**Product**

An electric servo cylinder, used as one leg of a motion platform for racing simulators. Four legs lift and tilt a cockpit.

**Who needs it and why**

- A rental firm that sends simulators to events and arcades.
- Rigs run all day with changing drivers, and are lifted, moved and rewired every week.
- Legs must survive careless use and be serviced by event crew.

**Performance, per leg**

- Stroke 150 mm, speed 500 mm/s
- Payload up to 127 kg, with short thrust peaks of 4 kN
- Side load of 750 N at the foot, from any direction, at full stroke
- Motor class 750 W on 220 V; the drives stand in a separate cabinet

**Safety and abuse**

- Running into either end at full speed with full payload does no damage.
- If power fails, a loaded leg sinks at 100 mm/s or less.
- The foot stays flat on the floor while the leg leans 12° any way, and stays on when the rig is lifted.

**Size and fit**

- At most 650 mm long when retracted, within a 130 × 130 mm column
- At most 12 kg, so that one person can hold it while bolting
- Fits our cockpits: 40 × 80 mm slotted profile, four M8 bolts on a 40 mm square

**Environment and service**

- Indoors, with dust, grit from shoes and damp floors
- 10,000 hours at a mean 100 mm/s under full payload
- Routine service no more often than every 200 hours, with the leg on the rig
- Foot and floor contact changed on site with hand tools
- Leads unplug at the leg

**Volume and cost**

- 1,200 legs a year
- Works cost of €480 or less per leg, motor included

## Design

**What the leg has to push**

The payload is 127 × 9.81 = 1,246 N, held for hours, with peaks of 4 kN. At full stroke the foot also sees 750 N sideways, so the leg is a cantilever as well as a jack. Three more cases come from rental use: a run into an end stop, a power cut under load, and a rig lifted with its feet hanging.

**Lead 10, and nothing else**

A 750 W servo gives 2.4 N m continuously, 8.4 N m at peak and 3,000 rpm. A ball screw at 90 % efficiency with 10 mm lead turns that into 2π × 0.9 × 2.4 / 0.010 = 1,357 N, 4,750 N at peak, and 500 mm/s. A 5 mm lead would need 6,000 rpm. A 20 mm lead would give only 679 N. A sliding screw at about 40 % efficiency would give about 600 N. Direct drive through 10 mm lead gives all three figures at the nut without a reducer.

The common 750 W type peaks at 7.1 N m. That is 4,015 N at the nut, only 15 N more than the foot needs. Under the full side load, bush and wear band carry 4.2 kN; at an estimated friction of 0.1 they take 420 N, and keys and wiper about 100 N. So the motor is a type that peaks at 3.5 times its rated torque, and 4,750 − 520 = 4,230 N should reach the foot.

The payload takes 2.2 of the 2.4 N m. The leg's own tube, housing, motor and bracket rise with the cockpit, about 9 kg more, so the nut must give 136 × 9.81 = 1,334 N. That leaves 2 % in hand, so 127 kg is a ceiling for gentle motion and a lively rig would have to carry less, which the rental firm hasn't agreed to.

The 16 mm screw is rated at 10.8 kN. With payload and body, its life is (10.8 / 1.334)³ = 531 million turns, or 5,300 km. The brief asks for 10,000 h × 0.36 km/h = 3,600 km. A rolled screw is accurate enough for a simulator and serves the cost aim.

**Motor in line**

A motor beside the tube, with a belt, would shorten the leg. But an 80 mm motor next to a 75 mm tube needs 155 mm, and the column is 130 mm. In line, the leg is 620 mm long on its rear buffer, inside the 650 mm limit. A backlash-free jaw coupling, keyed and clamped to both shafts, sits in an aluminium housing 78 mm long.

**Holding the screw**

Two sealed 7201 angular contact bearings, back to back, hold the screw in a block between housing and tube. The floor pushes the screw toward the motor, so the load lands on a steel retainer with six M4 screws. At 1.5 N m each they clamp with about 6 × 1.9 = 11 kN against the 4.8 kN peak. An acetal disc steadies the screw's free end inside the hollow rod.

**A cantilever inside a tube**

At the end of the working stroke the piston's wear band and the cap's bush stand 89.5 mm apart, and the ball is 204.5 mm beyond the bush. The band takes 750 × 204.5 / 89.5 = 1.7 kN and the bush 2.5 kN, which is 3.1 MPa on its 40 × 20 mm.

The steel rod is 40 mm outside and 30 mm inside. Its weakest section is the thread relief at the piston, with a 1.85 mm wall. It sees about 64 MPa in bending even if the pilot beside it takes nothing.

The tube, 75 by 60 mm, carries 750 N × 480 mm = 360 N m at its rear face, under 20 MPa with grooves and screw holes counted. Keeping that face shut needs about 23 kN; eight M5 screws at 5.5 N m give 44 kN. In steel a tube of this size would weigh 2.2 kg more and break the 12 kg limit, so tube, housing, block, cap and piston are aluminium.

Something must stop the nut from turning. An outside guide rod would stand in the grit, so two acetal keys in the piston run in grooves broached in the tube. At peak torque one key alone would see 8.4 N m / 31.5 mm = 267 N on about 100 mm², or 2.7 MPa.

**End stops and power cuts**

The drive keeps 4 mm short of a polyurethane ring at each end. The payload brings ½ × 127 × 0.5² = 16 J, and with the rotor an estimated 25 J. At an estimated 1.7 kN/mm, a ring takes ½ × 1.7 × 8² = 54 J in 8 mm. A motor still driving at its peak adds 4.75 × 8 = 38 J and the payload's weight 10 J, 73 J in all. So the drive must cut its torque on contact or the ring must be thicker, and piston, block, retainer, cap and bracket are to be checked for the ring's force, 13.6 kN at 8 mm.

The screw runs back without power. The drive must short the motor winding when power fails; by this alone the leg should sink at under 50 mm/s, an estimate. This does not work with the motor unplugged: a fall from mid-stroke brings 1,246 N × 0.079 m = 98 J, more than the ring takes. Crews must park the leg before pulling a plug, and one day someone will forget. So the motor has a spring-applied holding brake of 2.4 N m, released through two more pins in the power plug. Payload and body turn the screw back with at most 1,334 × 0.010 / 2π = 2.1 N m, so the brake holds them, plugged in or not. It adds 40 mm, about 0.8 kg and some cost.

**Reaching the cockpit's four bolts**

Clamping the tube would squeeze a bore in which the wear band has only 0.1 mm of play. The housing is thick-walled, so a folded 4 mm S500MC channel grips it with eight M10 screws and reaches forward to the frame. Its web stands 19.5 mm clear of the tube, room for M8 heads and a ring spanner.

The 40 mm square is the weak spot. With the side load along the web, the lever to the bolt group is 360 mm, and this moment alone asks 750 × 360 / (4 × 28.3) = 2.4 kN of friction at each bolt. It can slip. The web needs lugs that sit in the profile's slots and take this moment. Their width depends on the slots of the cockpit's profile, which the brief doesn't give; their length and fixing are to be worked out for 750 N × 0.36 m = 270 N m.

**A foot that stays on**

A hardened 24 mm ball sits between a bronze seat and a lip in the aluminium foot. The lip opens to 20.2 mm, so the foot hangs on when the rig is lifted, and the neck allows 15° each way. The sole is a 90 mm rubber pad, self-adhesive and renewable.

**Making 1,200 a year**

Casting tools for the housing, block and cap would weigh on €480 at this volume, and every seat would still need machining. Housing and block are cut from square aluminium bar, with each set of bearing and pilot diameters turned in one chucking. The tube starts as stock tube, is bored, broached and honed, then black anodised. The rod is drawn steel tube, ground and hard chromed. The bracket is laser cut and folded. Motor, screw, bearings, coupling, bush and wiper are bought.

**Assembly and service**

Bearings and retainer go into the block first. The screw, already carrying nut and piston, passes through them and takes its lock nut in the open. Rod, keys and tube follow, then the screw's half of the coupling, housing and front cap. The motor's hub finds the coupling's spider by its chamfered jaws. Foot and bracket go on last.

For greasing, the leg is parked and the breather unscrewed; a pointed nozzle passes through its hole and one in the piston to a nipple on the nut. These line up only on the rear buffer, and the brake keeps the leg from sinking there by itself, so to park it the drive must creep onto the buffer before it is switched off. The interval is 250 hours. To change the foot, a hook spanner holds the rod while a 17 mm spanner turns the ball stud. The power and encoder leads end in separate keyed plugs. A wiper keeps grit off the bush, and the breather is sintered bronze.

**Check against the brief**

- Stroke, speed: met, 150 mm and 500 mm/s.
- Payload: to be tested. The nut gives 1,357 N continuous against the 1,334 N of payload and body, and friction in bush and wiper may take the difference. The rms torque of the firm's rides is to be worked out; above 2.4 N m, the leg needs a stronger motor.
- Peak thrust: not shown. The calculated 4,230 N at the foot under full side load, on a drive with the peak current for it, is 6 % over on estimated friction, and speeding up the rotor takes part of it. If too little is left, the motor needs more peak torque. Friction is to be measured, and the drive's torque limit set by it to bring 4 kN to the foot.
- Side load: met in tube (20 of 170 MPa), rod (64 of 340) and guides (3.1 of at least 10). The bracket is estimated at 315 MPa with 4 kN of thrust, and is to be tested. S355 would give 355 / 315 = 1.1, too thin under a rider, so the sheet is S500MC, which gives 500 / 315 = 1.6 and is folded to 1.5 × 4 = 6 mm inside radius. The motor's full 4,750 N would bring at most 315 × 4.75 / 4 = 374 MPa, still 1.3. Missed at the frame bolts when the load lies along the web; this stays open until the bracket has its lugs, and the bolts are to be checked at each greasing.
- Motor class: met, 750 W, 220 V.
- End stops, sinking speed: to be tested, the stops once ring or drive is settled.
- Foot: met, 15° against 12°, and captive.
- Length: met, 624 mm at the start of the working stroke.
- Column: met, 113 × 115 mm over screw heads and lead outlets.
- Mass: met, about 11.2 kg, which leaves 0.8 kg for the lugs.
- Frame fit: met for the bolts, with four 9 mm holes on a 40 mm square; open for the lugs until the firm gives the slot width.
- Dust and damp: to be tested.
- Life: met for the screw by calculation if 4 kN peaks take under 1.8 % of the travel, which the firm must confirm; bearings, bush, band and keys to be tested.
- Service: access on the rig, hand-tool foot change and plugs met; the 250-hour interval to be tested.
- Cost: not costed; parts and work are to be priced against the €480 before release. The rolled screw, standard motor frame, stock sections and absence of casting tools serve it; the brake and the higher peak torque add to it.

The model that follows doesn't have the bracket's lugs yet. They hold up its release.

design.py (build123d, millimetres) builds the pieces and their assembly, and ends with product, the parts list, where each made piece names the folder of its shop programs. Its other words: bodies: what moves as one, the first standing still; joins: how the copies of a body hold; joints: a tree, each at 0 in the pose drawn; holds_by: the pair that keeps a setting, or hand, or load; flexible: thin and springy; stops: copies that meet at the end of a range; couples: gears, screws, belts and cables; cables: drawn only; order: each copy with the way it comes from, and how far; show: about six seconds of the product at work; stands: false if it is held, hung or bolted down; mounted: what a wall, door or bench holds; part_of: the larger machine; in_place: wound, tied or threaded where it sits; carries: the load of its use; yearly: how many are made in a year; spec: the ratings, loads, sizes and flows of such a product; turn: leaves its place by turning; drives: what moves each axis; tools: tool points with their payload; unit: two parts of one bought reducer or screw. Part 1 of 2:

FILE: design.py
"""Inline servo electric cylinder: one leg of a motion simulator. 750 W, ball screw 16 x 10, stroke 150, 127 kg.

 A size ending in _AT is a distance from the motor's mounting face toward the foot."""
import math

from build123d import *


STROKE = 150
RESERVE = 4  # free travel between each end of the stroke and its buffer
TRAVEL = STROKE + 2 * RESERVE
LEAD = 10
PAYLOAD = 127  # kg, the greatest load: it takes 2.2 N m, so a rig in lively motion carries less
SIDE_LOAD = 750  # newtons at which the loaded pad slips on the floor
RATED_TORQUE, PEAK_TORQUE, RPM = 2.4, 8.4, 3000
EFFICIENCY = 0.9
FIT = 0.05  # play of pilots and running fits, off the shaft
EDGE = 0.5  # lead-in of seats and broken edges
LEAD_IN = 1
FINE = 1.5  # pitch of the large threads
RELIEF = 2 * FINE  # width of their reliefs
RELIEF_UNDER, RELIEF_OVER = 2.3, 0.4  # on the diameter
PITCH = {3: 0.5, 4: 0.7, 5: 0.8, 6: 1, 10: 1.5, 16: 2}
CLEAR = {4: 4.5, 5: 5.5, 6: 6.6}  # ISO 273 clearance holes
CAP_HEAD = {3: (5.5, 2.5), 4: (7, 3), 5: (8.5, 4), 6: (10, 5), 10: (16, 8)}  # ISO 4762: head, key
SPRING_WASHER = {5: (5.1, 8.8, 1.6), 10: (10.2, 16, 2.5)}  # DIN 7980: bore, outside, thickness

# Servo motor, standard 80 frame: pilot 70, holes on 90, shaft 19 x 35
FRAME, FRAME_R = 80, 7
PILOT_D, PILOT_L = 70, 3
MOTOR_PCD, MOTOR_HOLE = 90, 6
EAR_T, FLANGE_T = 9, 16
FRAME_END, SHIELD_END, COVER_LUG_END, MOTOR_L = 138, 148, 154, 184
SEAM = 0.4  # broken edges of the rear shield
SCALLOP, SCALLOP_R, SCALLOP_BLEND = (26.5, 24), 7, 2.5  # inner corner of the recess for each mounting screw
COVER_SCALLOP, COVER_SCALLOP_R = (18.5, 30.5), 4
TIE = (22.5, 35)  # tie screws, M3
TIE_L, TIE_SUNK = 25, 3.5
COVER_WALL = 2.5
SHAFT_D, SHAFT_L = 19, 35
SHAFT_KEY, SHAFT_KEY_L, SHAFT_KEY_AT, KEYWAY_SHAFT, KEYWAY_HUB = 6, 25, 19.5, 3.5, 2.8  # DIN 6885 A
STATOR_D, STATOR_BORE, STACK, SLOTS, END_TURN = 72, 42, (29, 85), 12, 8
SLOT_INNER, SLOT_OUTER, SLOT_ANGLE, END_TURN_D = 45, 63, 16, 64
ROTOR_D, MAGNET_D, POLES, ROTOR_SHAFT = 35, 41, 8, 25
FRONT_BEARING, REAR_BEARING, REAR_BEARING_Z = (20, 47, 14), (15, 35, 11), 135  # 6204 and 6202
BRAKE, BRAKE_RIM, BRAKE_DISC, BRAKE_DISC_D, BRAKE_GAP = (92, 126), 6, (109, 114), 58, 0.3  # spring-applied, between winding and rear bearing
BRAKE_WIRE_BACK, BRAKE_WIRE_HOLE = 8.5, 5  # from the power outlet's middle
ENCODER_D, ENCODER_H, ENCODER_SHAFT, DISC_D, BOARD_T = 48, 16, 9, 38, 1.6
OUTLET_L, OUTLET_W, OUTLET_H, OUTLET_WALL = 24, 16, 14, 2
ENCODER_OUTLET_SIDE, ENCODER_OUTLET_Z = 7, 169
POWER_OUTLET_SIDE, POWER_OUTLET_Z = -9, 86
WIRE_HOLE_BACK = 4  # from the outlet's middle
LEAD_D, CORE_D, WIRE_HOLE, SOCKET_Y = 7, 1.8, 9, 12

# Housing
HOUSING_L, SPIGOT_D, SPIGOT_L = 78, 55, 4
CHEEK_PLAY = 0.2  # each side, for the bracket's powder and its folding; the screws draw the cheeks in
HOUSING_W = FRAME - 2 * CHEEK_PLAY
RECESS_L = 3.5  # for the motor's pilot
CAVITY_D, RETAINER_ROOM_D, RETAINER_ROOM_AT = 45, 50, 71
MOUNT_AT, MOUNT_ACROSS = (26, 56), 45  # M10, for the bracket
MOUNT_TAP, MOTOR_TAP, BLOCK_TAP = (21, 23.5), (12, 15), (13, 16)  # thread and drill depth

# Jaw coupling 40 x 55; each hub stops on the end of its shaft, and the spider stands 1 clear of the motor's hub
HUB_D, HUB_L, HUB_BORE_L, HUB_STOP, HUB_GAP, SPIDER_T, JAWS, JAW_BORE = 40, 20, 18, 2, 15, 14, 3, 20
CLAMP_OFFSET, CLAMP_Z, CLAMP_SEAT, CLAMP_L, SLIT = 14, 6, 5, 16, 1.5
SPIDER_PRESS = 0.6  # degrees by which each leg is wider than its gap, so that the coupling has no backlash
HUB_AT = SHAFT_L - HUB_BORE_L
SCREW_HUB_AT = HUB_AT + 2 * HUB_L + HUB_GAP

# Bearing block, between housing and tube
BLOCK_T, BLOCK_W, BLOCK_RECESS_L, TUBE_PILOT_L = 14, 79, 6, 4
BEARING = (12, 32, 10)  # 7201
BEARING_Z, BOSS_D, SHOULDER_D, SHOULDER_T = 8, 40, 26, 5
SHOULDER_Z = BEARING_Z + 2 * BEARING[2]
BLOCK_L = SHOULDER_Z + SHOULDER_T
BEARING_AT, TUBE_AT = HOUSING_L + BEARING_Z, HOUSING_L + BLOCK_T
RETAINER_D, RETAINER_T, RETAINER_PCD, RETAINER_TAP = 48, 6, 40, (11, 13)
RETAINER_NOSE = 2.4  # the flange stands 0.4 clear, so the nose clamps the outer rings, which may be 0.24 under width together
RETAINER_AT = BEARING_AT - RETAINER_NOSE
TUBE_SCREWS, TUBE_SCREW_SINK_D, TUBE_SCREW_SUNK, BLOCK_SCREW_L, RETAINER_SCREW_L = 8, 9.5, 5.5, 25, 16
DOWEL_D, DOWEL_L, DOWEL_HOLE, DOWEL_HOLE_L = 4, 24, 4.2, 7  # pressed through the block; it clocks housing and tube

# Buffers: 95 Shore A, about 1.7 kN/mm. Each bulges inward over 8 mm of squeeze and takes 50 J; 127 kg and the rotor bring 25 J at full speed
BUFFER_D, BUFFER_BORE, BUFFER_T = 58, 49, 18
NOSE_D, NOSE_L = 50, 3  # the buffer is stretched onto it
BUFFER_AT = TUBE_AT + TUBE_PILOT_L

# Ball screw 1610
SPACER_D, SPACER_L, SPACER_EDGE = 18, 4, 0.3
LOCK_NUT_D, LOCK_NUT_L = 21, 7.6
SCREW_D, SCREW_L = 16, 246
JOURNAL_THREAD_L, END_D, DRIVE_END_L, TIP_L = 11, 10, 19, 11
TIP_SOCKET, TIP_SOCKET_L = 5, 6  # a hexagon key holds the screw while its lock nut is tightened
SCREW_AT = HOUSING_L + SHOULDER_Z + SPACER_L
SCREW_END_AT = SCREW_HUB_AT - HUB_BORE_L
JOURNAL_L = SCREW_AT - SCREW_END_AT - DRIVE_END_L
END_KEY, END_KEY_L, END_KEYWAY_SHAFT, END_KEYWAY_HUB = 3, 16, 1.8, 1.4  # DIN 6885 A
END_KEY_AT = SCREW_END_AT + DRIVE_END_L / 2
NUT_D, NUT_L, NUT_FLANGE_D, NUT_FLANGE_T, NUT_FLATS, NUT_PCD = 28, 57, 48, 10, 40, 38  # DIN 69051
NUT_ANGLES = (0, 45, 135, 180, 225, 315)
NIPPLE_D, NIPPLE_L, NIPPLE_AF, NIPPLE_H, NUT_PORT_TAP = 6, 4, 7, 3, (6, 8)  # DIN 3405 A, in the nut's M6 port
GUIDE_D, GUIDE_BORE, GUIDE_T, GUIDE_HOLE, GUIDE_PCD = 29.6, 10.1, 8, 4, 21
CLIP_GROOVE, CLIP_SLOT, CLIP_T = 9.6, 1.1, 1  # DIN 471

# Tube and front cap
TUBE_D, CAP_FACE_AT, CAP_T = 75, 388, 8
TUBE_L = CAP_FACE_AT - CAP_T - TUBE_AT
TUBE_BORE, TUBE_SCREW_TAP = 60, (13.5, 16.5)
TUBE_PCD = (TUBE_D + TUBE_BORE) / 2
CAP_THREAD, CAP_THREAD_L = 70, 8  # M70 x 1.5
TUBE_TAP_L = CAP_THREAD_L + RELIEF
GROOVE_W, GROOVE_R = 10.2, 33.5
VENT_D, VENT_PITCH, VENT_L, VENT_SPOT_D, VENT_SPOT_L = 10, 1, 6, 16, 1  # M10 x 1; with the breather out, a pointed nozzle reaches the parked nut's nipple
BUSH_D, BUSH_L, BUSH_PRESS = 44, 20, 0.06  # in an H7 seat
CAP_BORE, WIPER_D, WIPER_W, WIPER_LIP_D, WIPER_LIP = 41, 48, 5, 44, 2  # groove for a 40 x 48 x 5 wiper
CAP_PIN_D, CAP_PIN_L, CAP_PIN_PCD = 5, 5, 60  # for a pin spanner

# Piston
PISTON_D, PISTON_L, POCKET_D, POCKET_L = 59, 70, 49, 27
PISTON_AT = BUFFER_AT + BUFFER_T
BAND_BORE, BAND_W, BAND_Z, BAND_PLAY = 55, 15, 2, 0.1
KEY_W, KEY_H, KEY_L, KEY_Z, KEY_FLOOR, KEY_PRESS, KEY_EDGE = 10, 8, 40, 48.5, 25.2, 0.08, 0.3
NUT_TAP, PISTON_AIR_D, NOZZLE_D = (11.5, 14), 2.5, 7
NIPPLE_Z = POCKET_L - NUT_FLANGE_T / 2
VENT_Z = PISTON_AT + NIPPLE_Z - TUBE_AT
CAP_AT = PISTON_AT + PISTON_L + TRAVEL + BUFFER_T - NOSE_L
CAP_L = CAP_FACE_AT - CAP_AT

# Rod and its end
ROD_D, ROD_END_AT = 40, 402
ROD_BORE, ROD_THREAD, ROD_THREAD_L, ROD_PILOT = 30, 36, 12, 8  # M36 x 1.5
ROD_Z = PISTON_L - ROD_PILOT - RELIEF - ROD_THREAD_L
PISTON_TAP_Z = ROD_Z - 1
ROD_AT = PISTON_AT + ROD_Z
ROD_L = ROD_END_AT - ROD_AT
ROD_GROUND = ROD_D - 0.08  # f7 with its chrome
ROD_BEVEL = (2, 0.7)  # leads the wiper on
ROD_PIN_D, ROD_PIN_BACK = 5, 6.5  # for a hook spanner with a pin, DIN 1810 B; parked, it is outside the wiper
PLUG_THREAD, PLUG_L, PLUG_FLANGE_D, PLUG_FLANGE_T, ROD_TAP_L = 33, 20, 36, 3, 21  # M33 x 1.5
PLUG_PIN_D, PLUG_PIN_L, PLUG_PIN_PCD = 3.5, 4, 24  # for a pin spanner
STUD_THREAD, STUD_RELIEF_D, STUD_RELIEF, STUD_ROOT_R, STUD_POINT, STUD_MOUTH = 16, 13, 4, 1, 1.5, 0.3  # M16
COLLAR_D, COLLAR_T, COLLAR_FLATS, NECK_D = 19.5, 4, 17, 16
BALL_D, BALL_OUT, BALL_FLAT = 24, 15.5, 11
BALL_AT = ROD_END_AT + BALL_OUT

# Foot, measured from the ball's centre
FOOT_TOP_D, FOOT_D, FOOT_TOP, FOOT_H, PAD_T = 75, 90, 7.5, 21, 5
FOOT_SOLE = FOOT_H - FOOT_TOP
FOOT_PCD, FOOT_THREAD = 58, 6
SWIVEL = 15  # degrees each way
SOCKET_D = BALL_D + 0.08
SEAT_D, SEAT_SPIGOT, SEAT_HOLE = 32, 22, 9
PLATE_D, PLATE_T, PLATE_PLAY, PLATE_HOLE, SINK_D, PLATE_SCREW_L = 80, 5, 0.4, 6.6, 13.44, 16
PLATE_BORE = SEAT_SPIGOT + 2 * PLATE_PLAY
SEAT_L = FOOT_SOLE - PLATE_T
FOOT_SWING, FOOT_TURN = 7, 38

# Bracket
SHEET, BEND_R = 4, 6
BRACKET_AT, BRACKET_L, WEB_OFFSET = 6, 250, 61
CHEEK_H, CHEEK_L, TIP_H, CHEEK_R, TIP_R = 103, 82, 24, 12, 10
MOUNT_HOLE, MOUNT_SCREW_L = 11, 25
FRAME_HOLE, FRAME_HOLE_END, FRAME_PITCH = 9, 25, 40  # M8, for 40 x 80 slotted profile
AXIS_Z = FRAME / 2 + SHEET + SPRING_WASHER[10][2] + 10

# Plugs on the leads: 4.2 mm pitch housings with back shells
PLUG_PITCH, PLUG_BODY_L, PLUG_IN_SHELL, SHELL_WALL, SHELL_L, SHELL_TAIL = 4.2, 24, 4, 2, 22, 20
ENCODER_WAYS, POWER_WAYS = (3, 5), (3, 2)
ENCODER_PLUG_XY, ENCODER_PLUG_TURN = (-387, 109), -17
POWER_PLUG_XY = (-345, 58)

LOW = (Align.CENTER, Align.CENTER, Align.MIN)


def barrel(d, z0, z1, mode=Mode.ADD):
    """A round step between two heights."""
    with Locations((0, 0, min(z0, z1))):
        Cylinder(d / 2, abs(z1 - z0), align=LOW, mode=mode)


def bore(d, z0, z1):
    barrel(d, z0, z1, Mode.SUBTRACT)


def tapped(d, depths):
    """A blind thread and its core hole, along +z."""
    bore(d, 0, depths[0])
    bore(d - PITCH[d], 0, depths[1])


def rims(builder, *places):
    """The circular edges at each (diameter, height)."""
    return [e for e in builder.edges().filter_by(GeomType.CIRCLE) if any(abs(2 * e.radius - d) < 0.005 and (e.arc_center - Vector(0, 0, z)).length < 0.005 for d, z in places)]


def polar(d, angles):
    return [(d / 2 * math.cos(math.radians(a)), d / 2 * math.sin(math.radians(a))) for a in angles]


def sectors(inner, outer, angle, count, start=0):
    """Equal pieces of a ring."""
    with BuildSketch() as sketch:
        with PolarLocations(0, count, start):
            Polygon((0, 0), *polar(3 * outer, (-angle / 2, angle / 2)), align=None)
        Circle(outer / 2, mode=Mode.INTERSECT)
        Circle(inner / 2, mode=Mode.SUBTRACT)
    return sketch.sketch


MOTOR_HOLES = polar(MOTOR_PCD, (45, 135, 225, 315))  # the bearing block's screws stand in line with these
RETAINER_HOLES = polar(RETAINER_PCD, range(0, 360, 60))
TUBE_HOLES = polar(TUBE_PCD, [(k + 0.5) * 360 / TUBE_SCREWS for k in range(TUBE_SCREWS)])
DOWEL_XY = (0, TUBE_PCD / 2)
GUIDE_HOLES = polar(GUIDE_PCD, (0, 120, 240))
CAP_PINS = polar(CAP_PIN_PCD, (0, 180))
PLUG_PINS = polar(PLUG_PIN_PCD, (0, 180))
NUT_HOLES = polar(NUT_PCD, NUT_ANGLES)
FOOT_HOLES = polar(FOOT_PCD, (0, 180))
MOUNT_HOLES = [(at, side * MOUNT_ACROSS / 2) for at in MOUNT_AT for side in (-1, 1)]
CHEEK_HOLES = [(at - BRACKET_AT, WEB_OFFSET + across) for at, across in MOUNT_HOLES]
WEB_HOLES = [(BRACKET_L - FRAME_HOLE_END - k * FRAME_PITCH, side * FRAME_PITCH / 2) for k in (0, 1) for side in (-1, 1)]
TIES = [Rot(0, 0, 90 * k) * Pos(*TIE) for k in range(4)]


# Made pieces


def make_bracket():
    half = FRAME / 2
    with BuildPart() as bracket:
        with BuildSketch(Plane.YZ):  # the folded section
            RectangleRounded(FRAME + 2 * SHEET, 2 * CHEEK_H + 40, BEND_R + SHEET, align=(Align.CENTER, Align.MIN))
            with Locations((0, SHEET)):
                RectangleRounded(FRAME, 2 * CHEEK_H, BEND_R, align=(Align.CENTER, Align.MIN), mode=Mode.SUBTRACT)
        extrude(amount=BRACKET_L)
        with BuildSketch(Plane.XZ) as cheek:
            Polygon((0, 0), (BRACKET_L, 0), (BRACKET_L, TIP_H), (CHEEK_L, CHEEK_H), (0, CHEEK_H), align=None)
            fillet([v for v in cheek.vertices() if abs(v.Y - TIP_H) < 0.01], TIP_R)
            fillet([v for v in cheek.vertices() if abs(v.Y - CHEEK_H) < 0.01], CHEEK_R)
            with Locations(*CHEEK_HOLES):
                Circle(MOUNT_HOLE / 2, mode=Mode.SUBTRACT)
        extrude(amount=half + 2 * SHEET, both=True, mode=Mode.INTERSECT)
        with Locations(*WEB_HOLES):
            bore(FRAME_HOLE, 0, SHEET)
    return bracket.part


def make_housing():
    end = HOUSING_L + SPIGOT_L
    with BuildPart() as housing:
        with BuildSketch():
            RectangleRounded(FRAME, FRAME, FRAME_R)
            Rectangle(HOUSING_W, FRAME + 1, mode=Mode.INTERSECT)
        extrude(amount=HOUSING_L)
        barrel(SPIGOT_D - FIT, HOUSING_L, end)
        bore(PILOT_D, 0, RECESS_L)
        bore(CAVITY_D, 0, end)
        bore(RETAINER_ROOM_D, RETAINER_ROOM_AT, end)
        chamfer(rims(housing, (CAVITY_D, RECESS_L), (CAVITY_D, RETAINER_ROOM_AT)), LEAD_IN)
        chamfer(rims(housing, (PILOT_D, 0), (SPIGOT_D - FIT, end), (RETAINER_ROOM_D, end)), EDGE)
        with Locations(*MOTOR_HOLES):
            tapped(5, MOTOR_TAP)
        with Locations(*[Location((x, y, HOUSING_L), (180, 0, 0)) for x, y in MOTOR_HOLES]):
            tapped(6, BLOCK_TAP)
        with Locations(DOWEL_XY):
            bore(DOWEL_HOLE, HOUSING_L - DOWEL_HOLE_L, HOUSING_L)
        with Locations(*[Location((side * HOUSING_W / 2, across, at), (0, -90 * side, 0)) for side in (-1, 1) for at, across in MOUNT_HOLES]):
            tapped(10, MOUNT_TAP)
    return housing.part


def make_bearing_block():
    seat = BLOCK_T + TUBE_PILOT_L
    with BuildPart() as block:
        with BuildSketch():  # narrower than the housing, which alone the cheeks grip
            RectangleRounded(FRAME, FRAME, FRAME_R)
            Rectangle(BLOCK_W, FRAME + 1, mode=Mode.INTERSECT)
        extrude(amount=BLOCK_T)
        barrel(TUBE_BORE - FIT, BLOCK_T, seat)
        barrel(NOSE_D, seat, seat + NOSE_L)
        barrel(BOSS_D, seat, BLOCK_L)
        bore(SPIGOT_D, 0, BLOCK_RECESS_L)
        bore(BEARING[1], 0, SHOULDER_Z)
        bore(SHOULDER_D, 0, BLOCK_L)
        chamfer(rims(block, (TUBE_BORE - FIT, seat), (NOSE_D, seat + NOSE_L), (BOSS_D, BLOCK_L), (SPIGOT_D, 0), (BEARING[1], BLOCK_RECESS_L)), EDGE)
        with Locations(*[(x, y, BLOCK_RECESS_L) for x, y in RETAINER_HOLES]):
            tapped(4, RETAINER_TAP)
        with Locations(*TUBE_HOLES):
            bore(CLEAR[5], 0, BLOCK_T)
            bore(TUBE_SCREW_SINK_D, 0, TUBE_SCREW_SUNK)
        with Locations(*MOTOR_HOLES):
            bore(CLEAR[6], 0, BLOCK_T)
        with Locations(DOWEL_XY):
            bore(DOWEL_D, 0, BLOCK_T)
    return block.part


def make_tube():
    land = TUBE_L - TUBE_TAP_L - RELIEF
    with BuildPart() as tube:
        barrel(TUBE_D, 0, TUBE_L)
        bore(TUBE_BORE, 0, TUBE_L)
        bore(CAP_THREAD, land, TUBE_L)
        bore(CAP_THREAD + RELIEF_OVER, land, land + RELIEF)  # beyond the cap's pilot, where the tube bears no bending
        chamfer(rims(tube, (TUBE_D, 0), (TUBE_BORE, 0), (TUBE_BORE, land), (TUBE_D, TUBE_L), (CAP_THREAD, TUBE_L)), EDGE)
        Box(2 * GROOVE_R, GROOVE_W, TUBE_L, align=LOW, mode=Mode.SUBTRACT)  # both key grooves
        with Locations(*TUBE_HOLES):
            tapped(5, TUBE_SCREW_TAP)
        with Locations(DOWEL_XY):
            bore(DOWEL_HOLE, 0, DOWEL_HOLE_L)
        with Locations(Location((0, TUBE_D / 2, VENT_Z), (90, 0, 0))):  # on the bracket's open side
            bore(VENT_SPOT_D, 0, VENT_SPOT_L)
            bore(VENT_D, 0, TUBE_D / 2)
    return tube.part


def make_front_cap():
    flange = CAP_L - CAP_T
    thread = flange - RELIEF - CAP_THREAD_L
    groove = CAP_L - WIPER_LIP
    with BuildPart() as cap:
        barrel(NOSE_D, 0, NOSE_L)
        barrel(TUBE_BORE - FIT, NOSE_L, thread)
        barrel(CAP_THREAD, thread, flange - RELIEF)
        barrel(CAP_THREAD - RELIEF_UNDER, thread, flange)
        barrel(TUBE_D, flange, CAP_L)
        bore(BUSH_D, 0, BUSH_L)
        bore(CAP_BORE, 0, CAP_L)
        bore(WIPER_D, groove - WIPER_W, groove)
        bore(WIPER_LIP_D, groove, CAP_L)
        chamfer(rims(cap, (CAP_THREAD, thread), (TUBE_D, CAP_L)), LEAD_IN)
        chamfer(rims(cap, (NOSE_D, 0), (BUSH_D, 0), (TUBE_BORE - FIT, NOSE_L), (WIPER_LIP_D, CAP_L)), EDGE)
        with Locations(*CAP_PINS):
            bore(CAP_PIN_D, CAP_L - CAP_PIN_L, CAP_L)
    return cap.part


def make_buffer():
    with BuildPart() as buffer:
        barrel(BUFFER_D, 0, BUFFER_T)
        bore(BUFFER_BORE, 0, BUFFER_T)
    return buffer.part


def make_bearing_retainer():
    with BuildPart() as retainer:
        barrel(RETAINER_D, 0, RETAINER_T)
        barrel(BEARING[1] - FIT, -RETAINER_NOSE, 0)
        bore(SHOULDER_D, -RETAINER_NOSE, RETAINER_T)
        chamfer(rims(retainer, (RETAINER_D, RETAINER_T), (BEARING[1] - FIT, -RETAINER_NOSE)), EDGE)
        with Locations(*RETAINER_HOLES):
            bore(CLEAR[4], 0, RETAINER_T)
    return retainer.part


def make_spacer():
    with BuildPart() as spacer:
        barrel(SPACER_D, 0, SPACER_L)
        bore(BEARING[0] + FIT, 0, SPACER_L)
        chamfer(spacer.edges().filter_by(GeomType.CIRCLE), SPACER_EDGE)
    return spacer.part


def make_tip_guide():
    with BuildPart() as guide:
        barrel(GUIDE_D, 0, GUIDE_T)
        chamfer(rims(guide, (GUIDE_D, 0), (GUIDE_D, GUIDE_T)), LEAD_IN)
        bore(GUIDE_BORE, 0, GUIDE_T)
        chamfer(rims(guide, (GUIDE_BORE, 0)), EDGE)
        with Locations(*GUIDE_HOLES):  # for air
            bore(GUIDE_HOLE, 0, GUIDE_T)
    return guide.part


def make_piston():
    pilot = PISTON_L - ROD_PILOT
    thread = PISTON_TAP_Z
    with BuildPart() as piston:
        barrel(PISTON_D, 0, PISTON_L)
        bore(PISTON_D, BAND_Z, BAND_Z + BAND_W)
        barrel(BAND_BORE, BAND_Z, BAND_Z + BAND_W)
        bore(POCKET_D, 0, POCKET_L)
        bore(NUT_D, 0, PISTON_L)
        bore(ROD_THREAD + RELIEF_OVER, thread - RELIEF, thread)
        bore(ROD_THREAD, thread, pilot)
        bore(ROD_D, pilot, PISTON_L)
        chamfer(rims(piston, (PISTON_D, 0), (PISTON_D, PISTON_L), (POCKET_D, 0), (NUT_D, POCKET_L), (ROD_D, PISTON_L)), EDGE)
        with Locations(*[(x, y, POCKET_L) for x, y in NUT_HOLES]):
            tapped(5, NUT_TAP)
        for side in (-1, 1):
            with BuildSketch(Plane((side * KEY_FLOOR, 0, KEY_Z), x_dir=(0, 0, 1), z_dir=(side, 0, 0))):
                SlotOverall(KEY_L - KEY_PRESS, KEY_W - KEY_PRESS)
            extrude(amount=KEY_H, mode=Mode.SUBTRACT)
        for d, z in ((NOZZLE_D, NIPPLE_Z), (PISTON_AIR_D, thread - RELIEF / 2)):  # the way to the grease nipple, and air for the hollow rod
            with Locations(Location((0, 0, z), (-90, 0, 0))):
                bore(d, 0, PISTON_D)
    return piston.part


def make_guide_key():
    with BuildPart() as key:
        with BuildSketch():
            SlotOverall(KEY_L, KEY_W)
        extrude(amount=KEY_H)
        chamfer(key.edges().filter_by(Plane.XY), KEY_EDGE)
    return key.part


def make_rod():
    shoulder = ROD_THREAD_L + RELIEF
    with BuildPart() as rod:
        barrel(ROD_THREAD, 0, ROD_THREAD_L)
        barrel(ROD_THREAD - RELIEF_UNDER, 0, shoulder)
        barrel(ROD_GROUND, shoulder, ROD_L)
        chamfer(rims(rod, (ROD_GROUND, ROD_L)), ROD_BEVEL[1], ROD_BEVEL[0], reference=rod.faces().sort_by(Axis.Z)[-1])
        bore(ROD_BORE, 0, ROD_L)
        bore(PLUG_FLANGE_D, ROD_L - PLUG_FLANGE_T, ROD_L)
        bore(PLUG_THREAD, ROD_L - ROD_TAP_L, ROD_L)
        bore(PLUG_THREAD + RELIEF_OVER, ROD_L - ROD_TAP_L - RELIEF, ROD_L - ROD_TAP_L)
        chamfer(rims(rod, (ROD_THREAD, 0)), LEAD_IN)
        chamfer(rims(rod, (ROD_GROUND, shoulder), (ROD_BORE, 0)), EDGE)
        with Locations(Location((0, 0, ROD_L - ROD_PIN_BACK), (-90, 0, 0))):
            bore(ROD_PIN_D, 0, ROD_D)
    return rod.part


def make_rod_plug():
    flange = PLUG_L - PLUG_FLANGE_T
    with BuildPart() as plug:
        barrel(PLUG_THREAD, 0, flange - RELIEF)
        barrel(PLUG_THREAD - RELIEF_UNDER, 0, flange)
        barrel(PLUG_FLANGE_D - 2 * FIT, flange, PLUG_L)
        bore(STUD_THREAD, 0, PLUG_L)
        chamfer(rims(plug, (PLUG_THREAD, 0)), LEAD_IN)
        chamfer(rims(plug, (STUD_THREAD, PLUG_L)), STUD_MOUTH)
        with Locations(*PLUG_PINS):
            bore(PLUG_PIN_D, PLUG_L - PLUG_PIN_L, PLUG_L)
    return plug.part


def make_ball_stud():
    tip = -BALL_OUT - PLUG_L
    with BuildPart() as stud:
        Sphere(BALL_D / 2)
        bore(BALL_D, BALL_FLAT, BALL_D)
        barrel(NECK_D, -BALL_OUT, 0)
        with BuildSketch(Plane.XY.offset(-BALL_OUT)):  # collar with spanner flats
            Circle(COLLAR_D / 2)
            Rectangle(COLLAR_FLATS, COLLAR_D + 1, mode=Mode.INTERSECT)
        extrude(amount=COLLAR_T)
        barrel(STUD_RELIEF_D, tip, -BALL_OUT)
        barrel(STUD_THREAD, tip, -BALL_OUT - STUD_RELIEF)
        chamfer(rims(stud, (STUD_THREAD, tip)), STUD_POINT)
        fillet(rims(stud, (STUD_RELIEF_D, -BALL_OUT), (STUD_RELIEF_D, -BALL_OUT - STUD_RELIEF)), STUD_ROOT_R)
    return stud.part


def foot_lip():
    """Radius and height at which the socket opens, and its radius on the top face; the stud's neck lies on this cone at full tilt."""
    angle = math.asin(NECK_D / BALL_D) + math.radians(SWIVEL + 0.2)
    r, z = SOCKET_D / 2 * math.sin(angle), SOCKET_D / 2 * math.cos(angle)
    return r, z, r + (FOOT_TOP - z) * math.tan(math.radians(SWIVEL))


def make_foot():
    lip_r, lip_z, mouth_r = foot_lip()
    with BuildPart() as foot:
        with Locations((0, 0, -FOOT_TOP)):
            Cone(FOOT_TOP_D / 2, FOOT_D / 2, FOOT_H, align=LOW)
        chamfer(rims(foot, (FOOT_TOP_D, -FOOT_TOP)), EDGE)
        with BuildSketch(Plane.XZ):  # the upper half of the socket
            with BuildLine():
                Polyline((SOCKET_D / 2, 0), (0, 0), (0, -FOOT_TOP), (mouth_r, -FOOT_TOP), (lip_r, -lip_z))
                RadiusArc((lip_r, -lip_z), (SOCKET_D / 2, 0), -SOCKET_D / 2)
            make_face()
        revolve(axis=Axis.Z, mode=Mode.SUBTRACT)
        bore(SEAT_D, 0, FOOT_SOLE)
        bore(PLATE_D + PLATE_PLAY, SEAT_L, FOOT_SOLE)
        chamfer(rims(foot, (SEAT_D, SEAT_L), (PLATE_D + PLATE_PLAY, FOOT_SOLE)), EDGE)
        with Locations(*FOOT_HOLES):
            bore(FOOT_THREAD, -FOOT_TOP, SEAT_L)
    return foot.part


def make_ball_seat():
    with BuildPart() as seat:
        barrel(SEAT_D - FIT, 0, SEAT_L)
        barrel(SEAT_SPIGOT, SEAT_L, FOOT_SOLE)
        chamfer(rims(seat, (SEAT_D - FIT, 0), (SEAT_SPIGOT, FOOT_SOLE)), EDGE)
        Sphere(SOCKET_D / 2, mode=Mode.SUBTRACT)
        bore(SEAT_HOLE, 0, FOOT_SOLE)  # holds grease
    return seat.part


def make_foot_plate():
    with BuildPart() as plate:
        barrel(PLATE_D, 0, PLATE_T)
        bore(PLATE_BORE, 0, PLATE_T)
        with Locations(*[(x, y, PLATE_T) for x, y in FOOT_HOLES]):
            CounterSinkHole(PLATE_HOLE / 2, SINK_D / 2, counter_sink_angle=90)
    return plate.part


def make_floor_pad():
    with BuildPart() as pad:
        barrel(FOOT_D, 0, PAD_T)
    return pad.part


# The servo motor, bought as one unit; z runs from its mounting face to its rear


def motor_section(cover=False):
    """The square with its four scallops; the cover has a second one for each of its screws."""
    with BuildSketch() as section:
        Rectangle(FRAME, FRAME)
        for corner, r in [(SCALLOP, SCALLOP_R)] + [(COVER_SCALLOP, COVER_SCALLOP_R)] * cover:
            with PolarLocations(0, 4), Locations(corner):
                RectangleRounded(FRAME, FRAME, r, align=(Align.MIN, Align.MIN), mode=Mode.SUBTRACT)
        fillet([v for v in section.vertices() if max(abs(v.X), abs(v.Y)) > FRAME / 2 - 0.01], SCALLOP_BLEND)
    return section.sketch


def make_motor_flange():
    with BuildPart() as flange:
        with BuildSketch():
            RectangleRounded(FRAME, FRAME, FRAME_R)
        extrude(amount=EAR_T)
        extrude(motor_section(), FLANGE_T)
        barrel(PILOT_D - FIT, -PILOT_L, 0)
        chamfer(rims(flange, (PILOT_D - FIT, -PILOT_L)), EDGE)
        barrel(STATOR_D, FLANGE_T, FLANGE_T + PILOT_L)
        bore(STATOR_D - 6, FRONT_BEARING[2], FLANGE_T + PILOT_L)
        bore(FRONT_BEARING[1], 0, FLANGE_T)
        bore(FRONT_BEARING[1] - 6, -PILOT_L, 0)
        extrude(Pos(0, 0, -PILOT_L) * sectors(FRONT_BEARING[1] + 7, PILOT_D - 6, 78, 4), EAR_T, dir=(0, 0, 1), mode=Mode.SUBTRACT)  # between four ribs
        with Locations(*MOTOR_HOLES):
            bore(MOTOR_HOLE, 0, EAR_T)
        with Locations(*TIES):
            bore(3.4, 0, FLANGE_T)
            bore(6, 0, TIE_SUNK)
    return flange.part


def make_motor_frame():
    with BuildPart() as frame:
        extrude(Pos(0, 0, FLANGE_T) * motor_section(), FRAME_END - FLANGE_T)
        bore(STATOR_D, FLANGE_T, FRAME_END)
        with Locations(*TIES):
            bore(3, FLANGE_T, FRAME_END)
        with Locations(Location((-POWER_OUTLET_SIDE, 0, POWER_OUTLET_Z + WIRE_HOLE_BACK), (-90, 0, 0))):
            bore(WIRE_HOLE, 0, FRAME / 2)
        with Locations(Location((-POWER_OUTLET_SIDE, 0, POWER_OUTLET_Z + BRAKE_WIRE_BACK), (-90, 0, 0))):
            bore(BRAKE_WIRE_HOLE, 0, FRAME / 2)
    return frame.part


def make_motor_shield():
    with BuildPart() as shield:
        extrude(Pos(0, 0, FRAME_END) * motor_section(), SHIELD_END - FRAME_END)
        chamfer(shield.edges().filter_by(Plane.XY), SEAM)
        barrel(STATOR_D, FRAME_END - 2, FRAME_END)
        bore(STATOR_D - 6, FRAME_END - 2, SHIELD_END - 5)
        barrel(REAR_BEARING[1] + 8, REAR_BEARING_Z, SHIELD_END)
        bore(REAR_BEARING[1], REAR_BEARING_Z, REAR_BEARING_Z + REAR_BEARING[2])
        bore(REAR_BEARING[1] - 7, REAR_BEARING_Z, SHIELD_END)
        with Locations(*TIES):
            bore(3.4, FRAME_END, SHIELD_END)
    return shield.part


def make_motor_cover():
    room = FRAME - 2 * COVER_WALL
    with BuildPart() as cover:
        extrude(Pos(0, 0, SHIELD_END) * motor_section(cover=True), MOTOR_L - SHIELD_END)
        chamfer(cover.faces().sort_by(Axis.Z)[-1].edges(), 0.8)
        extrude(Pos(0, 0, SHIELD_END) * motor_section(), COVER_LUG_END - SHIELD_END)
        with BuildSketch(Plane.XY.offset(SHIELD_END)):
            Circle(room / 2 - COVER_WALL)
            with PolarLocations(0, 2, angular_range=180):
                RectangleRounded(room, 2 * (COVER_SCALLOP[0] - COVER_WALL), 2)
        extrude(amount=MOTOR_L - SHIELD_END - COVER_WALL, mode=Mode.SUBTRACT)
        with Locations(*TIES):
            bore(3.4, SHIELD_END, COVER_LUG_END)
        with Locations(Location((-ENCODER_OUTLET_SIDE, 0, ENCODER_OUTLET_Z + WIRE_HOLE_BACK), (-90, 0, 0))):
            bore(WIRE_HOLE, 0, FRAME / 2)
    return cover.part


def make_motor_stator():
    with BuildPart() as stator:
        barrel(STATOR_D, *STACK)
        bore(STATOR_BORE, *STACK)
        extrude(Pos(0, 0, STACK[0]) * sectors(SLOT_INNER, SLOT_OUTER, SLOT_ANGLE, SLOTS), STACK[1] - STACK[0], dir=(0, 0, 1), mode=Mode.SUBTRACT)
    return stator.part


def make_motor_winding():
    with BuildPart() as winding:
        for z0, z1, outer in ((STACK[0] - END_TURN, STACK[0], STACK[0] - END_TURN), (STACK[1], STACK[1] + END_TURN, STACK[1] + END_TURN)):
            barrel(END_TURN_D, z0, z1)
            bore(SLOT_INNER - 1, z0, z1)
            fillet(rims(winding, (END_TURN_D, outer), (SLOT_INNER - 1, outer)), 3)
        extrude(Pos(0, 0, STACK[0]) * sectors(SLOT_INNER, SLOT_OUTER, SLOT_ANGLE, SLOTS), STACK[1] - STACK[0], dir=(0, 0, 1))
    return winding.part


def make_motor_rotor():
    rear = REAR_BEARING_Z + REAR_BEARING[2]
    with BuildPart() as rotor:
        barrel(SHAFT_D, -SHAFT_L, -PILOT_L)
        barrel(FRONT_BEARING[0], -PILOT_L, FRONT_BEARING[2])
        barrel(ROTOR_SHAFT, FRONT_BEARING[2], STACK[1])
        barrel(ROTOR_D, *STACK)
        extrude(Pos(0, 0, STACK[0]) * sectors(ROTOR_SHAFT, MAGNET_D, 360 / POLES - 7, POLES), STACK[1] - STACK[0], dir=(0, 0, 1))  # magnets
        barrel(REAR_BEARING[0] + 4, STACK[1], REAR_BEARING_Z)
        barrel(REAR_BEARING[0], REAR_BEARING_Z, rear + 4)
        barrel(ENCODER_SHAFT, rear, SHIELD_END + ENCODER_H - 2)
        chamfer(rims(rotor, (SHAFT_D, -SHAFT_L)), LEAD_IN)
        with BuildSketch(Plane((0, -SHAFT_D / 2 + KEYWAY_SHAFT, -SHAFT_KEY_AT), x_dir=(0, 0, 1), z_dir=(0, -1, 0))):
            SlotOverall(SHAFT_KEY_L, SHAFT_KEY)
        extrude(amount=SHAFT_KEY, mode=Mode.SUBTRACT)
    return rotor.part


def make_motor_brake():
    # Magnet, springs and pressure plate are drawn as one piece, released from the disc
    with BuildPart() as brake:
        barrel(STATOR_D, *BRAKE)
        bore(END_TURN_D + 4, BRAKE[0], BRAKE[0] + BRAKE_RIM)  # clear of the winding
        bore(ROTOR_SHAFT, *BRAKE)
        bore(BRAKE_DISC_D + 2, BRAKE_DISC[0] - BRAKE_GAP, BRAKE_DISC[1] + BRAKE_GAP)
    return brake.part


def make_motor_brake_disc():
    with BuildPart() as disc:
        barrel(BRAKE_DISC_D, *BRAKE_DISC)
        bore(REAR_BEARING[0] + 4, *BRAKE_DISC)
    return disc.part


def make_encoder_body():
    with BuildPart() as body:
        barrel(ENCODER_D, SHIELD_END, SHIELD_END + ENCODER_H)
        bore(ENCODER_D - 6, SHIELD_END + 3, SHIELD_END + ENCODER_H)
        bore(REAR_BEARING[0] + 5, SHIELD_END, SHIELD_END + 3)
        with Locations((0, DISC_D / 2 - 3, SHIELD_END + 3)):  # the lamp under the disc
            Box(8, 6, 6, align=LOW)
    return body.part


def make_encoder_disc():
    hub = REAR_BEARING_Z + REAR_BEARING[2] + 4
    with BuildPart() as disc:
        barrel(REAR_BEARING[0] + 1, hub, SHIELD_END + ENCODER_H - 3)
        barrel(DISC_D, SHIELD_END + ENCODER_H - 5, SHIELD_END + ENCODER_H - 4)
        bore(ENCODER_SHAFT, hub, SHIELD_END + ENCODER_H)
    return disc.part


def make_encoder_board():
    z = SHIELD_END + ENCODER_H
    with BuildPart() as board:
        barrel(ENCODER_D, z, z + BOARD_T)
        with Locations((0, DISC_D / 2 - 3, z - 1.5)):
            Box(8, 6, 3)
        with Locations((-10, -6, z + BOARD_T), (4, -10, z + BOARD_T)):  # line drivers
            Box(10, 6, 1.6, align=LOW)
        with Locations((-ENCODER_OUTLET_SIDE, SOCKET_Y, z + BOARD_T)):  # socket
            Box(18, 6, 10, align=LOW)
    return board.part


def make_lead_outlet():
    """A hood over the wire hole; the lead leaves toward -x."""
    with BuildPart() as outlet:
        Box(OUTLET_L, OUTLET_W, OUTLET_H, align=LOW)
        fillet(outlet.edges().filter_by(Axis.X).group_by(Axis.Z)[-1], 4)
        with Locations((OUTLET_WALL / 2, 0, 0)):
            Box(OUTLET_L - 3 * OUTLET_WALL, OUTLET_W - 2 * OUTLET_WALL, OUTLET_H - OUTLET_WALL, align=LOW, mode=Mode.SUBTRACT)
        with Locations(Location((0, 0, OUTLET_H / 2), (0, -90, 0))):
            barrel(LEAD_D + 4, OUTLET_L / 2, OUTLET_L / 2 + 8)  # cord grip
            bore(LEAD_D, 0, OUTLET_L)
    return outlet.part


def plug_size(ways):
    return [n * PLUG_PITCH + 1.4 for n in ways]


def make_plug(ways):
    """Keyed pin housing; x runs from its nose toward the lead."""
    wide, high = plug_size(ways)
    with BuildPart() as plug:
        with BuildSketch(Plane.YZ) as face:
            Rectangle(wide, high)
            fillet(face.vertices(), 0.5)
        extrude(amount=PLUG_BODY_L)
        with BuildSketch(Plane.YZ):
            with GridLocations(PLUG_PITCH, PLUG_PITCH, *ways):
                RectangleRounded(3.4, 3.4, 0.8)
        extrude(amount=PLUG_BODY_L / 2, mode=Mode.SUBTRACT)
        with Locations((PLUG_BODY_L / 3, -wide / 2, -high / 4)):  # key and catch
            Box(PLUG_BODY_L / 2, 3, 3)
    return plug.part


def make_plug_shell(ways):
    """Back shell in two halves that grip the lead."""
    wide, high = (size + 2 * SHELL_WALL for size in plug_size(ways))
    start = PLUG_BODY_L - PLUG_IN_SHELL
    tail, end = start + SHELL_L, start + SHELL_L + SHELL_TAIL
    with BuildPart() as shell:
        with BuildSketch(Plane.YZ.offset(start)):
            Rectangle(wide, high)
        extrude(amount=SHELL_L)
        for x, w, h in ((tail, wide, high), (tail + SHELL_TAIL / 3, LEAD_D + 6, high - 3), (end, LEAD_D + 6, high - 3)):
            with BuildSketch(Plane.YZ.offset(x)):
                Rectangle(w, h)
        loft(ruled=True)
        with BuildSketch(Plane.YZ.offset(start)):
            Rectangle(*plug_size(ways))
        extrude(amount=SHELL_L - SHELL_WALL, mode=Mode.SUBTRACT)
        with Locations(Rot(0, 90, 0)):
            bore(LEAD_D, start, end)
        with Locations((start, 0, 0)):  # notches for the plug's ears
            Box(2 * PLUG_IN_SHELL, 5, high, mode=Mode.SUBTRACT)
        for x, h in ((start, high), (tail, high - 3)):  # the seam between the halves, along body and tail
            with BuildSketch(Plane.YZ.offset(x)):
                with Locations((0, h / 2), (0, -h / 2)):
                    Rectangle(0.4, SHELL_WALL)
            extrude(amount=end - x, mode=Mode.SUBTRACT)
    return shell.part


# Other bought parts


def make_inner_ring(size):
    d, outside, width = size
    with BuildPart() as ring:
        barrel(d + 0.32 * (outside - d), 0, width)
        bore(d, 0, width)
    return ring.part


def make_outer_ring(size):
    # Balls and cage are drawn as part of this ring
    d, outside, width = size
    with BuildPart() as ring:
        barrel(outside, 0, width)
        bore(d + 0.32 * (outside - d) + 0.1, 0, width)
        for z in (0, width - EDGE):  # the cage and shields stand back
            bore(outside - 0.3 * (outside - d), z, z + EDGE)
        chamfer(rims(ring, (outside, 0), (outside, width)), 0.3)
    return ring.part


def make_ball_screw():
    thread_end = JOURNAL_THREAD_L - JOURNAL_L
    with BuildPart() as screw:
        barrel(SCREW_D, 0, SCREW_L)  # the right-hand ball track is drawn plain
        chamfer(screw.edges().filter_by(GeomType.CIRCLE), 0.3)
        barrel(BEARING[0], thread_end + 1.5, 0)
        barrel(BEARING[0] - 1.4, -JOURNAL_L, 0)
        barrel(BEARING[0], -JOURNAL_L, thread_end)
        barrel(END_D, -JOURNAL_L - DRIVE_END_L, SCREW_L + TIP_L)
        chamfer(rims(screw, (END_D, -JOURNAL_L - DRIVE_END_L), (END_D, SCREW_L + TIP_L), (BEARING[0], -JOURNAL_L)), EDGE)
        bore(END_D, SCREW_L + GUIDE_T, SCREW_L + GUIDE_T + CLIP_SLOT)
        barrel(CLIP_GROOVE, SCREW_L, SCREW_L + GUIDE_T + CLIP_SLOT)
        with BuildSketch(Plane((0, -END_D / 2 + END_KEYWAY_SHAFT, END_KEY_AT - SCREW_AT), x_dir=(0, 0, 1), z_dir=(0, -1, 0))):
            SlotOverall(END_KEY_L, END_KEY)
        extrude(amount=END_KEY, mode=Mode.SUBTRACT)
        hex_socket(TIP_SOCKET, SCREW_L + TIP_L, TIP_SOCKET_L)
    return screw.part


def make_ball_nut():
    with BuildPart() as nut:
        with BuildSketch():
            Circle(NUT_FLANGE_D / 2)
            Rectangle(NUT_FLANGE_D + 1, NUT_FLATS, mode=Mode.INTERSECT)
            with Locations(*NUT_HOLES):
                Circle(CLEAR[5] / 2, mode=Mode.SUBTRACT)
        extrude(amount=-NUT_FLANGE_T)
        barrel(NUT_D - 0.02, 0, NUT_L - NUT_FLANGE_T)
        chamfer(rims(nut, (NUT_D - 0.02, NUT_L - NUT_FLANGE_T)), 0.8)
        bore(SCREW_D, -NUT_FLANGE_T, NUT_L)
        for z in (-NUT_FLANGE_T, NUT_L - NUT_FLANGE_T):  # seats of the wipers
            bore(SCREW_D + 6, z - 1, z + 1)
        with Locations(Location((0, NUT_FLATS / 2, -NUT_FLANGE_T / 2), (90, 0, 0))):  # grease port, open to the ball track
            tapped(NIPPLE_D, NUT_PORT_TAP)
            bore(NIPPLE_D / 2, 0, NUT_FLATS / 2)
    return nut.part


def make_grease_nipple():
    with BuildPart() as nipple:
        with BuildSketch():
            RegularPolygon(NIPPLE_AF / 2, 6, major_radius=False)
        extrude(amount=NIPPLE_H)
        barrel(NIPPLE_D, -NIPPLE_L, 0)
        chamfer(rims(nipple, (NIPPLE_D, -NIPPLE_L)), 0.6)
        with Locations((0, 0, NIPPLE_H / 2)):  # the funnel
            Cone(1, NIPPLE_D / 2, NIPPLE_H / 2, align=LOW, mode=Mode.SUBTRACT)
        bore(2.5, -NIPPLE_L, 0)  # open up to the ball that closes it
    return nipple.part


def make_dowel():
    with BuildPart() as dowel:
        barrel(DOWEL_D, 0, DOWEL_L)
        chamfer(dowel.edges().filter_by(GeomType.CIRCLE), 0.4)
    return dowel.part


def make_lock_nut():
    with BuildPart() as nut:
        barrel(LOCK_NUT_D, 0, LOCK_NUT_L)
        chamfer(rims(nut, (LOCK_NUT_D, 0)), 1.5)
        bore(BEARING[0], 0, LOCK_NUT_L)
        with PolarLocations(LOCK_NUT_D / 2, 4):
            Box(3, 3, LOCK_NUT_L, align=LOW, mode=Mode.SUBTRACT)
    return nut.part


def make_circlip():
    inner = CLIP_GROOVE / 2
    with BuildPart() as ring:
        with BuildSketch():
            with Locations((0, 0.36)):
                Circle(inner + 1.44)
            with Locations((0, -0.6 * inner)):
                Rectangle(8.4, inner + 3.3, align=(Align.CENTER, Align.MAX))
            Circle(inner + 3.3, mode=Mode.INTERSECT)
            Circle(inner, mode=Mode.SUBTRACT)
            Rectangle(2.4, END_D, align=(Align.CENTER, Align.MAX), mode=Mode.SUBTRACT)
            with Locations((-2.7, -6), (2.7, -6)):
                Circle(0.75, mode=Mode.SUBTRACT)
        extrude(amount=CLIP_T)
    return ring.part


def make_hub(d, key, keyway, jaw_side):
    with BuildPart() as hub:
        barrel(HUB_D, 0, HUB_L)
        chamfer(rims(hub, (HUB_D, 0)), EDGE)
        extrude(Pos(0, 0, HUB_L) * sectors(JAW_BORE, HUB_D, 90 / JAWS, JAWS, 90 / JAWS * jaw_side), SPIDER_T - 1, dir=(0, 0, 1))
        chamfer(hub.edges().group_by(Axis.Z)[-1], LEAD_IN)  # the jaws find the spider by themselves
        bore(d, 0, HUB_BORE_L)
        bore(d - 2 * HUB_STOP, 0, HUB_L)
        chamfer(rims(hub, (d, 0)), EDGE)
        with Locations((0, HUB_D / 4, 0)):  # slit, and the cut that frees the clamp
            Box(SLIT, HUB_D / 2, 2 * CLAMP_Z, align=LOW, mode=Mode.SUBTRACT)
        with Locations((0, HUB_D / 4, 2 * CLAMP_Z)):
            Box(HUB_D, HUB_D / 2, SLIT, align=LOW, mode=Mode.SUBTRACT)
        with Locations(Location((0, CLAMP_OFFSET, CLAMP_Z), (0, 90, 0))):
            bore(5, -HUB_D / 2, 0)
            bore(5.5, 0, CLAMP_SEAT)
            bore(9, CLAMP_SEAT, HUB_D / 2)
        with Locations((0, -d / 2 - keyway, 0)):
            Box(key, d / 2, HUB_L, align=(Align.CENTER, Align.MIN, Align.MIN), mode=Mode.SUBTRACT)
    return hub.part


def make_spider():
    with BuildPart() as spider:
        barrel(JAW_BORE - 0.5, 0, SPIDER_T)
        extrude(sectors(END_D, HUB_D - 1, 90 / JAWS + SPIDER_PRESS, 2 * JAWS), SPIDER_T, dir=(0, 0, 1))
        bore(END_D + 2, 0, SPIDER_T)
    return spider.part


def make_parallel_key(size, length):
    with BuildPart() as key:
        with BuildSketch():
            SlotOverall(length, size)
        extrude(amount=size)
        chamfer(key.edges().filter_by(Plane.XY), 0.25)
    return key.part


def make_wear_band():
    with BuildPart() as band:
        barrel(TUBE_BORE - BAND_PLAY, 0, BAND_W - 2 * BAND_PLAY)
        chamfer(band.edges().filter_by(GeomType.CIRCLE), EDGE)
        bore(BAND_BORE, 0, BAND_W)
        with Locations(Location((0, -BAND_BORE / 2, BAND_W / 2), (0, 45, 0))):  # scarf joint, away from the breather
            Box(2, BAND_BORE / 2, 2 * BAND_W, mode=Mode.SUBTRACT)
    return band.part


def make_bush():
    with BuildPart() as bush:
        barrel(BUSH_D + BUSH_PRESS, 0, BUSH_L)
        bore(ROD_D, 0, BUSH_L)
        chamfer(bush.edges().filter_by(GeomType.CIRCLE), 0.4)
    return bush.part


def make_wiper():
    rod, lip, heel = ROD_GROUND / 2, WIPER_LIP_D / 2, WIPER_D / 2
    with BuildPart() as wiper:
        with BuildSketch(Plane.XZ):
            Polygon((rod + 0.6, 0), (heel, 0), (heel, WIPER_W), (lip - 0.2, WIPER_W), (rod + 0.6, WIPER_W + 1.5), (rod - 0.2, WIPER_W + 1.5), (rod + 0.9, WIPER_W - 1.5), align=None)
        revolve(axis=Axis.Z)
    return wiper.part


def make_breather():
    with BuildPart() as breather:
        with BuildSketch():
            RegularPolygon(13 / 2, 6, major_radius=False)
        extrude(amount=4)
        barrel(VENT_D, -VENT_L, 5.5)
        chamfer(rims(breather, (VENT_D, -VENT_L), (VENT_D, 5.5)), EDGE)
        bore(6, -VENT_L, 3.5)  # open up to the sintered disc
    return breather.part

def hex_socket(key, top, depth):
    with BuildSketch(Plane.XY.offset(top)) as socket:
        RegularPolygon(key / 2, 6, major_radius=False)
    extrude(socket.sketch, -depth, mode=Mode.SUBTRACT)


def make_cap_screw(d, length):
    head, key = CAP_HEAD[d]
    with BuildPart() as screw:
        barrel(head, 0, d)
        barrel(d, -length, 0)
        chamfer(rims(screw, (head, d)), 0.09 * d)
        chamfer(rims(screw, (d, -length)), min(0.12 * d, 0.6))
        hex_socket(key, d, 0.55 * d)
    return screw.part


def make_sunk_screw():
    head = (SINK_D - FOOT_THREAD) / 2
    with BuildPart() as screw:
        with Locations((0, 0, -head)):
            Cone(FOOT_THREAD / 2, SINK_D / 2, head, align=LOW)
        barrel(FOOT_THREAD, -PLATE_SCREW_L, -head)
        chamfer(rims(screw, (FOOT_THREAD, -PLATE_SCREW_L)), 0.6)
        hex_socket(4, 0, 2.6)
    return screw.part


def make_pan_screw():
    with BuildPart() as screw:
        barrel(5.6, 0, 2.4)
        fillet(rims(screw, (5.6, 2.4)), 1.3)
        barrel(3, -TIE_L, 0)
        with Locations((0, 0, 2.4)), PolarLocations(0, 2, angular_range=180):
            Box(3, 0.7, 2.8, mode=Mode.SUBTRACT)
    return screw.part


def make_spring_washer(d):
    inside, outside, thick = SPRING_WASHER[d]
    with BuildPart() as washer:
        barrel(outside, 0, thick)
        bore(inside, 0, thick)
        with Locations(Location((outside / 2, 0, thick / 2), (30, 0, 0))):
            Box(outside / 2, 0.4, 4 * thick, mode=Mode.SUBTRACT)
    return washer.part


def at(distance):
    """On the axis, z toward the foot, x up."""
    return Location((-distance, 0, AXIS_Z), (0, -90, 0))


def back(distance):
    """On the axis, z toward the motor's rear, x down."""
    return Location((-distance, 0, AXIS_Z), (0, 90, 0))


def lying(xy, ways, turn=0):
    return Location((*xy, plug_size(ways)[1] / 2 + SHELL_WALL), (0, 0, turn))


MOTOR = back(0)
FOOT = Location((-BALL_AT, 0, AXIS_Z), (0, 0, FOOT_SWING)) * Rot(0, -90, 0) * Rot(0, 0, FOOT_TURN)
MOTOR_HUB, SCREW_HUB = at(HUB_AT), back(SCREW_HUB_AT)
CLAMP = Location((CLAMP_SEAT, CLAMP_OFFSET, CLAMP_Z), (0, 90, 0))
ENCODER_PLUG, POWER_PLUG = lying(ENCODER_PLUG_XY, ENCODER_WAYS, ENCODER_PLUG_TURN), lying(POWER_PLUG_XY, POWER_WAYS)
POWER_OUTLET = Location((POWER_OUTLET_Z, FRAME / 2, AXIS_Z + POWER_OUTLET_SIDE), (-90, 0, 0))
ENCODER_OUTLET = Location((ENCODER_OUTLET_Z, FRAME / 2, AXIS_Z + ENCODER_OUTLET_SIDE), (-90, 0, 0))
CHEEK_SEATS = [Location((-along, across, AXIS_Z + side * (FRAME / 2 + SHEET)), (90 - 90 * side, 0, 0)) for side in (1, -1) for along, across in MOUNT_HOLES]
EAR_SEATS = [MOTOR * Pos(x, y, EAR_T) for x, y in MOTOR_HOLES]

if __name__ == "__main__":
    inner_ring, outer_ring, spacer, buffer = make_inner_ring(BEARING), make_outer_ring(BEARING), make_spacer(), make_buffer()
    guide_key, outlet = make_guide_key(), make_lead_outlet()
    m10, m6, m5, m5_clamp, m4, m3 = (make_cap_screw(*size) for size in ((10, MOUNT_SCREW_L), (6, BLOCK_SCREW_L), (5, 20), (5, CLAMP_L), (4, RETAINER_SCREW_L), (3, TIE_L)))
    washer_10, washer_5, sunk_screw, pan_screw = make_spring_washer(10), make_spring_washer(5), make_sunk_screw(), make_pan_screw()
    assembly = Compound(children=[
        at(0) * make_housing(),  # Housing-1
        Location((-BRACKET_AT, -WEB_OFFSET, AXIS_Z), (-90, 0, 180)) * make_bracket(),  # Bracket-1
        *[seat * washer_10 for seat in CHEEK_SEATS],  # Bracket washer
        *[seat * Pos(0, 0, SPRING_WASHER[10][2]) * m10 for seat in CHEEK_SEATS],  # Bracket screw
        at(HOUSING_L) * make_bearing_block(),  # Bearing block-1
        *[at(TUBE_AT) * Pos(*xy) * m6 for xy in MOTOR_HOLES],  # Block screw
        at(HOUSING_L + (BLOCK_T - DOWEL_L) / 2) * Pos(*DOWEL_XY) * make_dowel(),  # Dowel-1
        *[at(BEARING_AT + k * BEARING[2]) * outer_ring for k in (1, 0)],  # Thrust bearing outer ring
        *[at(BEARING_AT + k * BEARING[2]) * inner_ring for k in (1, 0)],  # Thrust bearing inner ring
        back(RETAINER_AT) * make_bearing_retainer(),  # Bearing retainer-1
        *[back(RETAINER_AT - RETAINER_T) * Pos(*xy) * m4 for xy in RETAINER_HOLES],  # Retainer screw
        *[at(place) * buffer for place in (BUFFER_AT, CAP_AT + NOSE_L - BUFFER_T)],  # Buffer
        at(TUBE_AT) * make_tube(),  # Tube-1
        *[back(HOUSING_L + TUBE_SCREW_SUNK) * Pos(*xy) * m5 for xy in TUBE_HOLES],  # Tube screw
        at(TUBE_AT + VENT_Z) * Location((0, TUBE_D / 2 - VENT_SPOT_L, 0), (-90, 0, 0)) * make_breather(),  # Breather-1
        at(CAP_AT) * make_front_cap(),  # Front cap-1
        at(CAP_AT) * make_bush(),  # Bush-1
        at(CAP_FACE_AT - WIPER_LIP - WIPER_W) * make_wiper(),  # Wiper-1
        at(SCREW_AT) * make_ball_screw(),  # Ball screw-1
        *[at(place) * spacer for place in (SCREW_AT - SPACER_L, BEARING_AT - SPACER_L)],  # Spacer
        back(BEARING_AT - SPACER_L) * make_lock_nut(),  # Lock nut-1
        at(SCREW_AT + SCREW_L) * make_tip_guide(),  # Tip guide-1
        at(SCREW_AT + SCREW_L + GUIDE_T) * make_circlip(),  # Circlip-1
        MOTOR_HUB * make_hub(SHAFT_D, SHAFT_KEY, KEYWAY_HUB, 1),  # Motor hub-1
        at(SCREW_HUB_AT - HUB_L - SPIDER_T) * make_spider(),  # Spider-1
        SCREW_HUB * make_hub(END_D, END_KEY, END_KEYWAY_HUB, -1),  # Screw hub-1
        *[hub * CLAMP * m5_clamp for hub in (MOTOR_HUB, SCREW_HUB)],  # Clamp screw
        at(SHAFT_KEY_AT) * Location((0, KEYWAY_SHAFT - SHAFT_D / 2, 0), (90, 0, 90)) * make_parallel_key(SHAFT_KEY, SHAFT_KEY_L),  # Shaft key-1
        at(END_KEY_AT) * Location((0, END_KEYWAY_SHAFT - END_D / 2, 0), (90, 0, 90)) * make_parallel_key(END_KEY, END_KEY_L),  # Screw key-1
        at(PISTON_AT + POCKET_L) * make_ball_nut(),  # Ball nut-1
        at(PISTON_AT + NIPPLE_Z) * Location((0, NUT_FLATS / 2, 0), (-90, 0, 0)) * make_grease_nipple(),  # Grease nipple-1
        *[back(PISTON_AT + POCKET_L - NUT_FLANGE_T) * Pos(*xy) * m5 for xy in NUT_HOLES],  # Nut screw
        at(PISTON_AT) * make_piston(),  # Piston-1
        at(PISTON_AT + BAND_Z + BAND_PLAY) * make_wear_band(),  # Wear band-1
        *[at(PISTON_AT + KEY_Z) * Location((side * KEY_FLOOR, 0, 0), (0, 90 * side, 0)) * guide_key for side in (1, -1)],  # Guide key
        at(ROD_AT) * make_rod(),  # Rod-1
        at(ROD_END_AT - PLUG_L) * make_rod_plug(),  # Rod plug-1
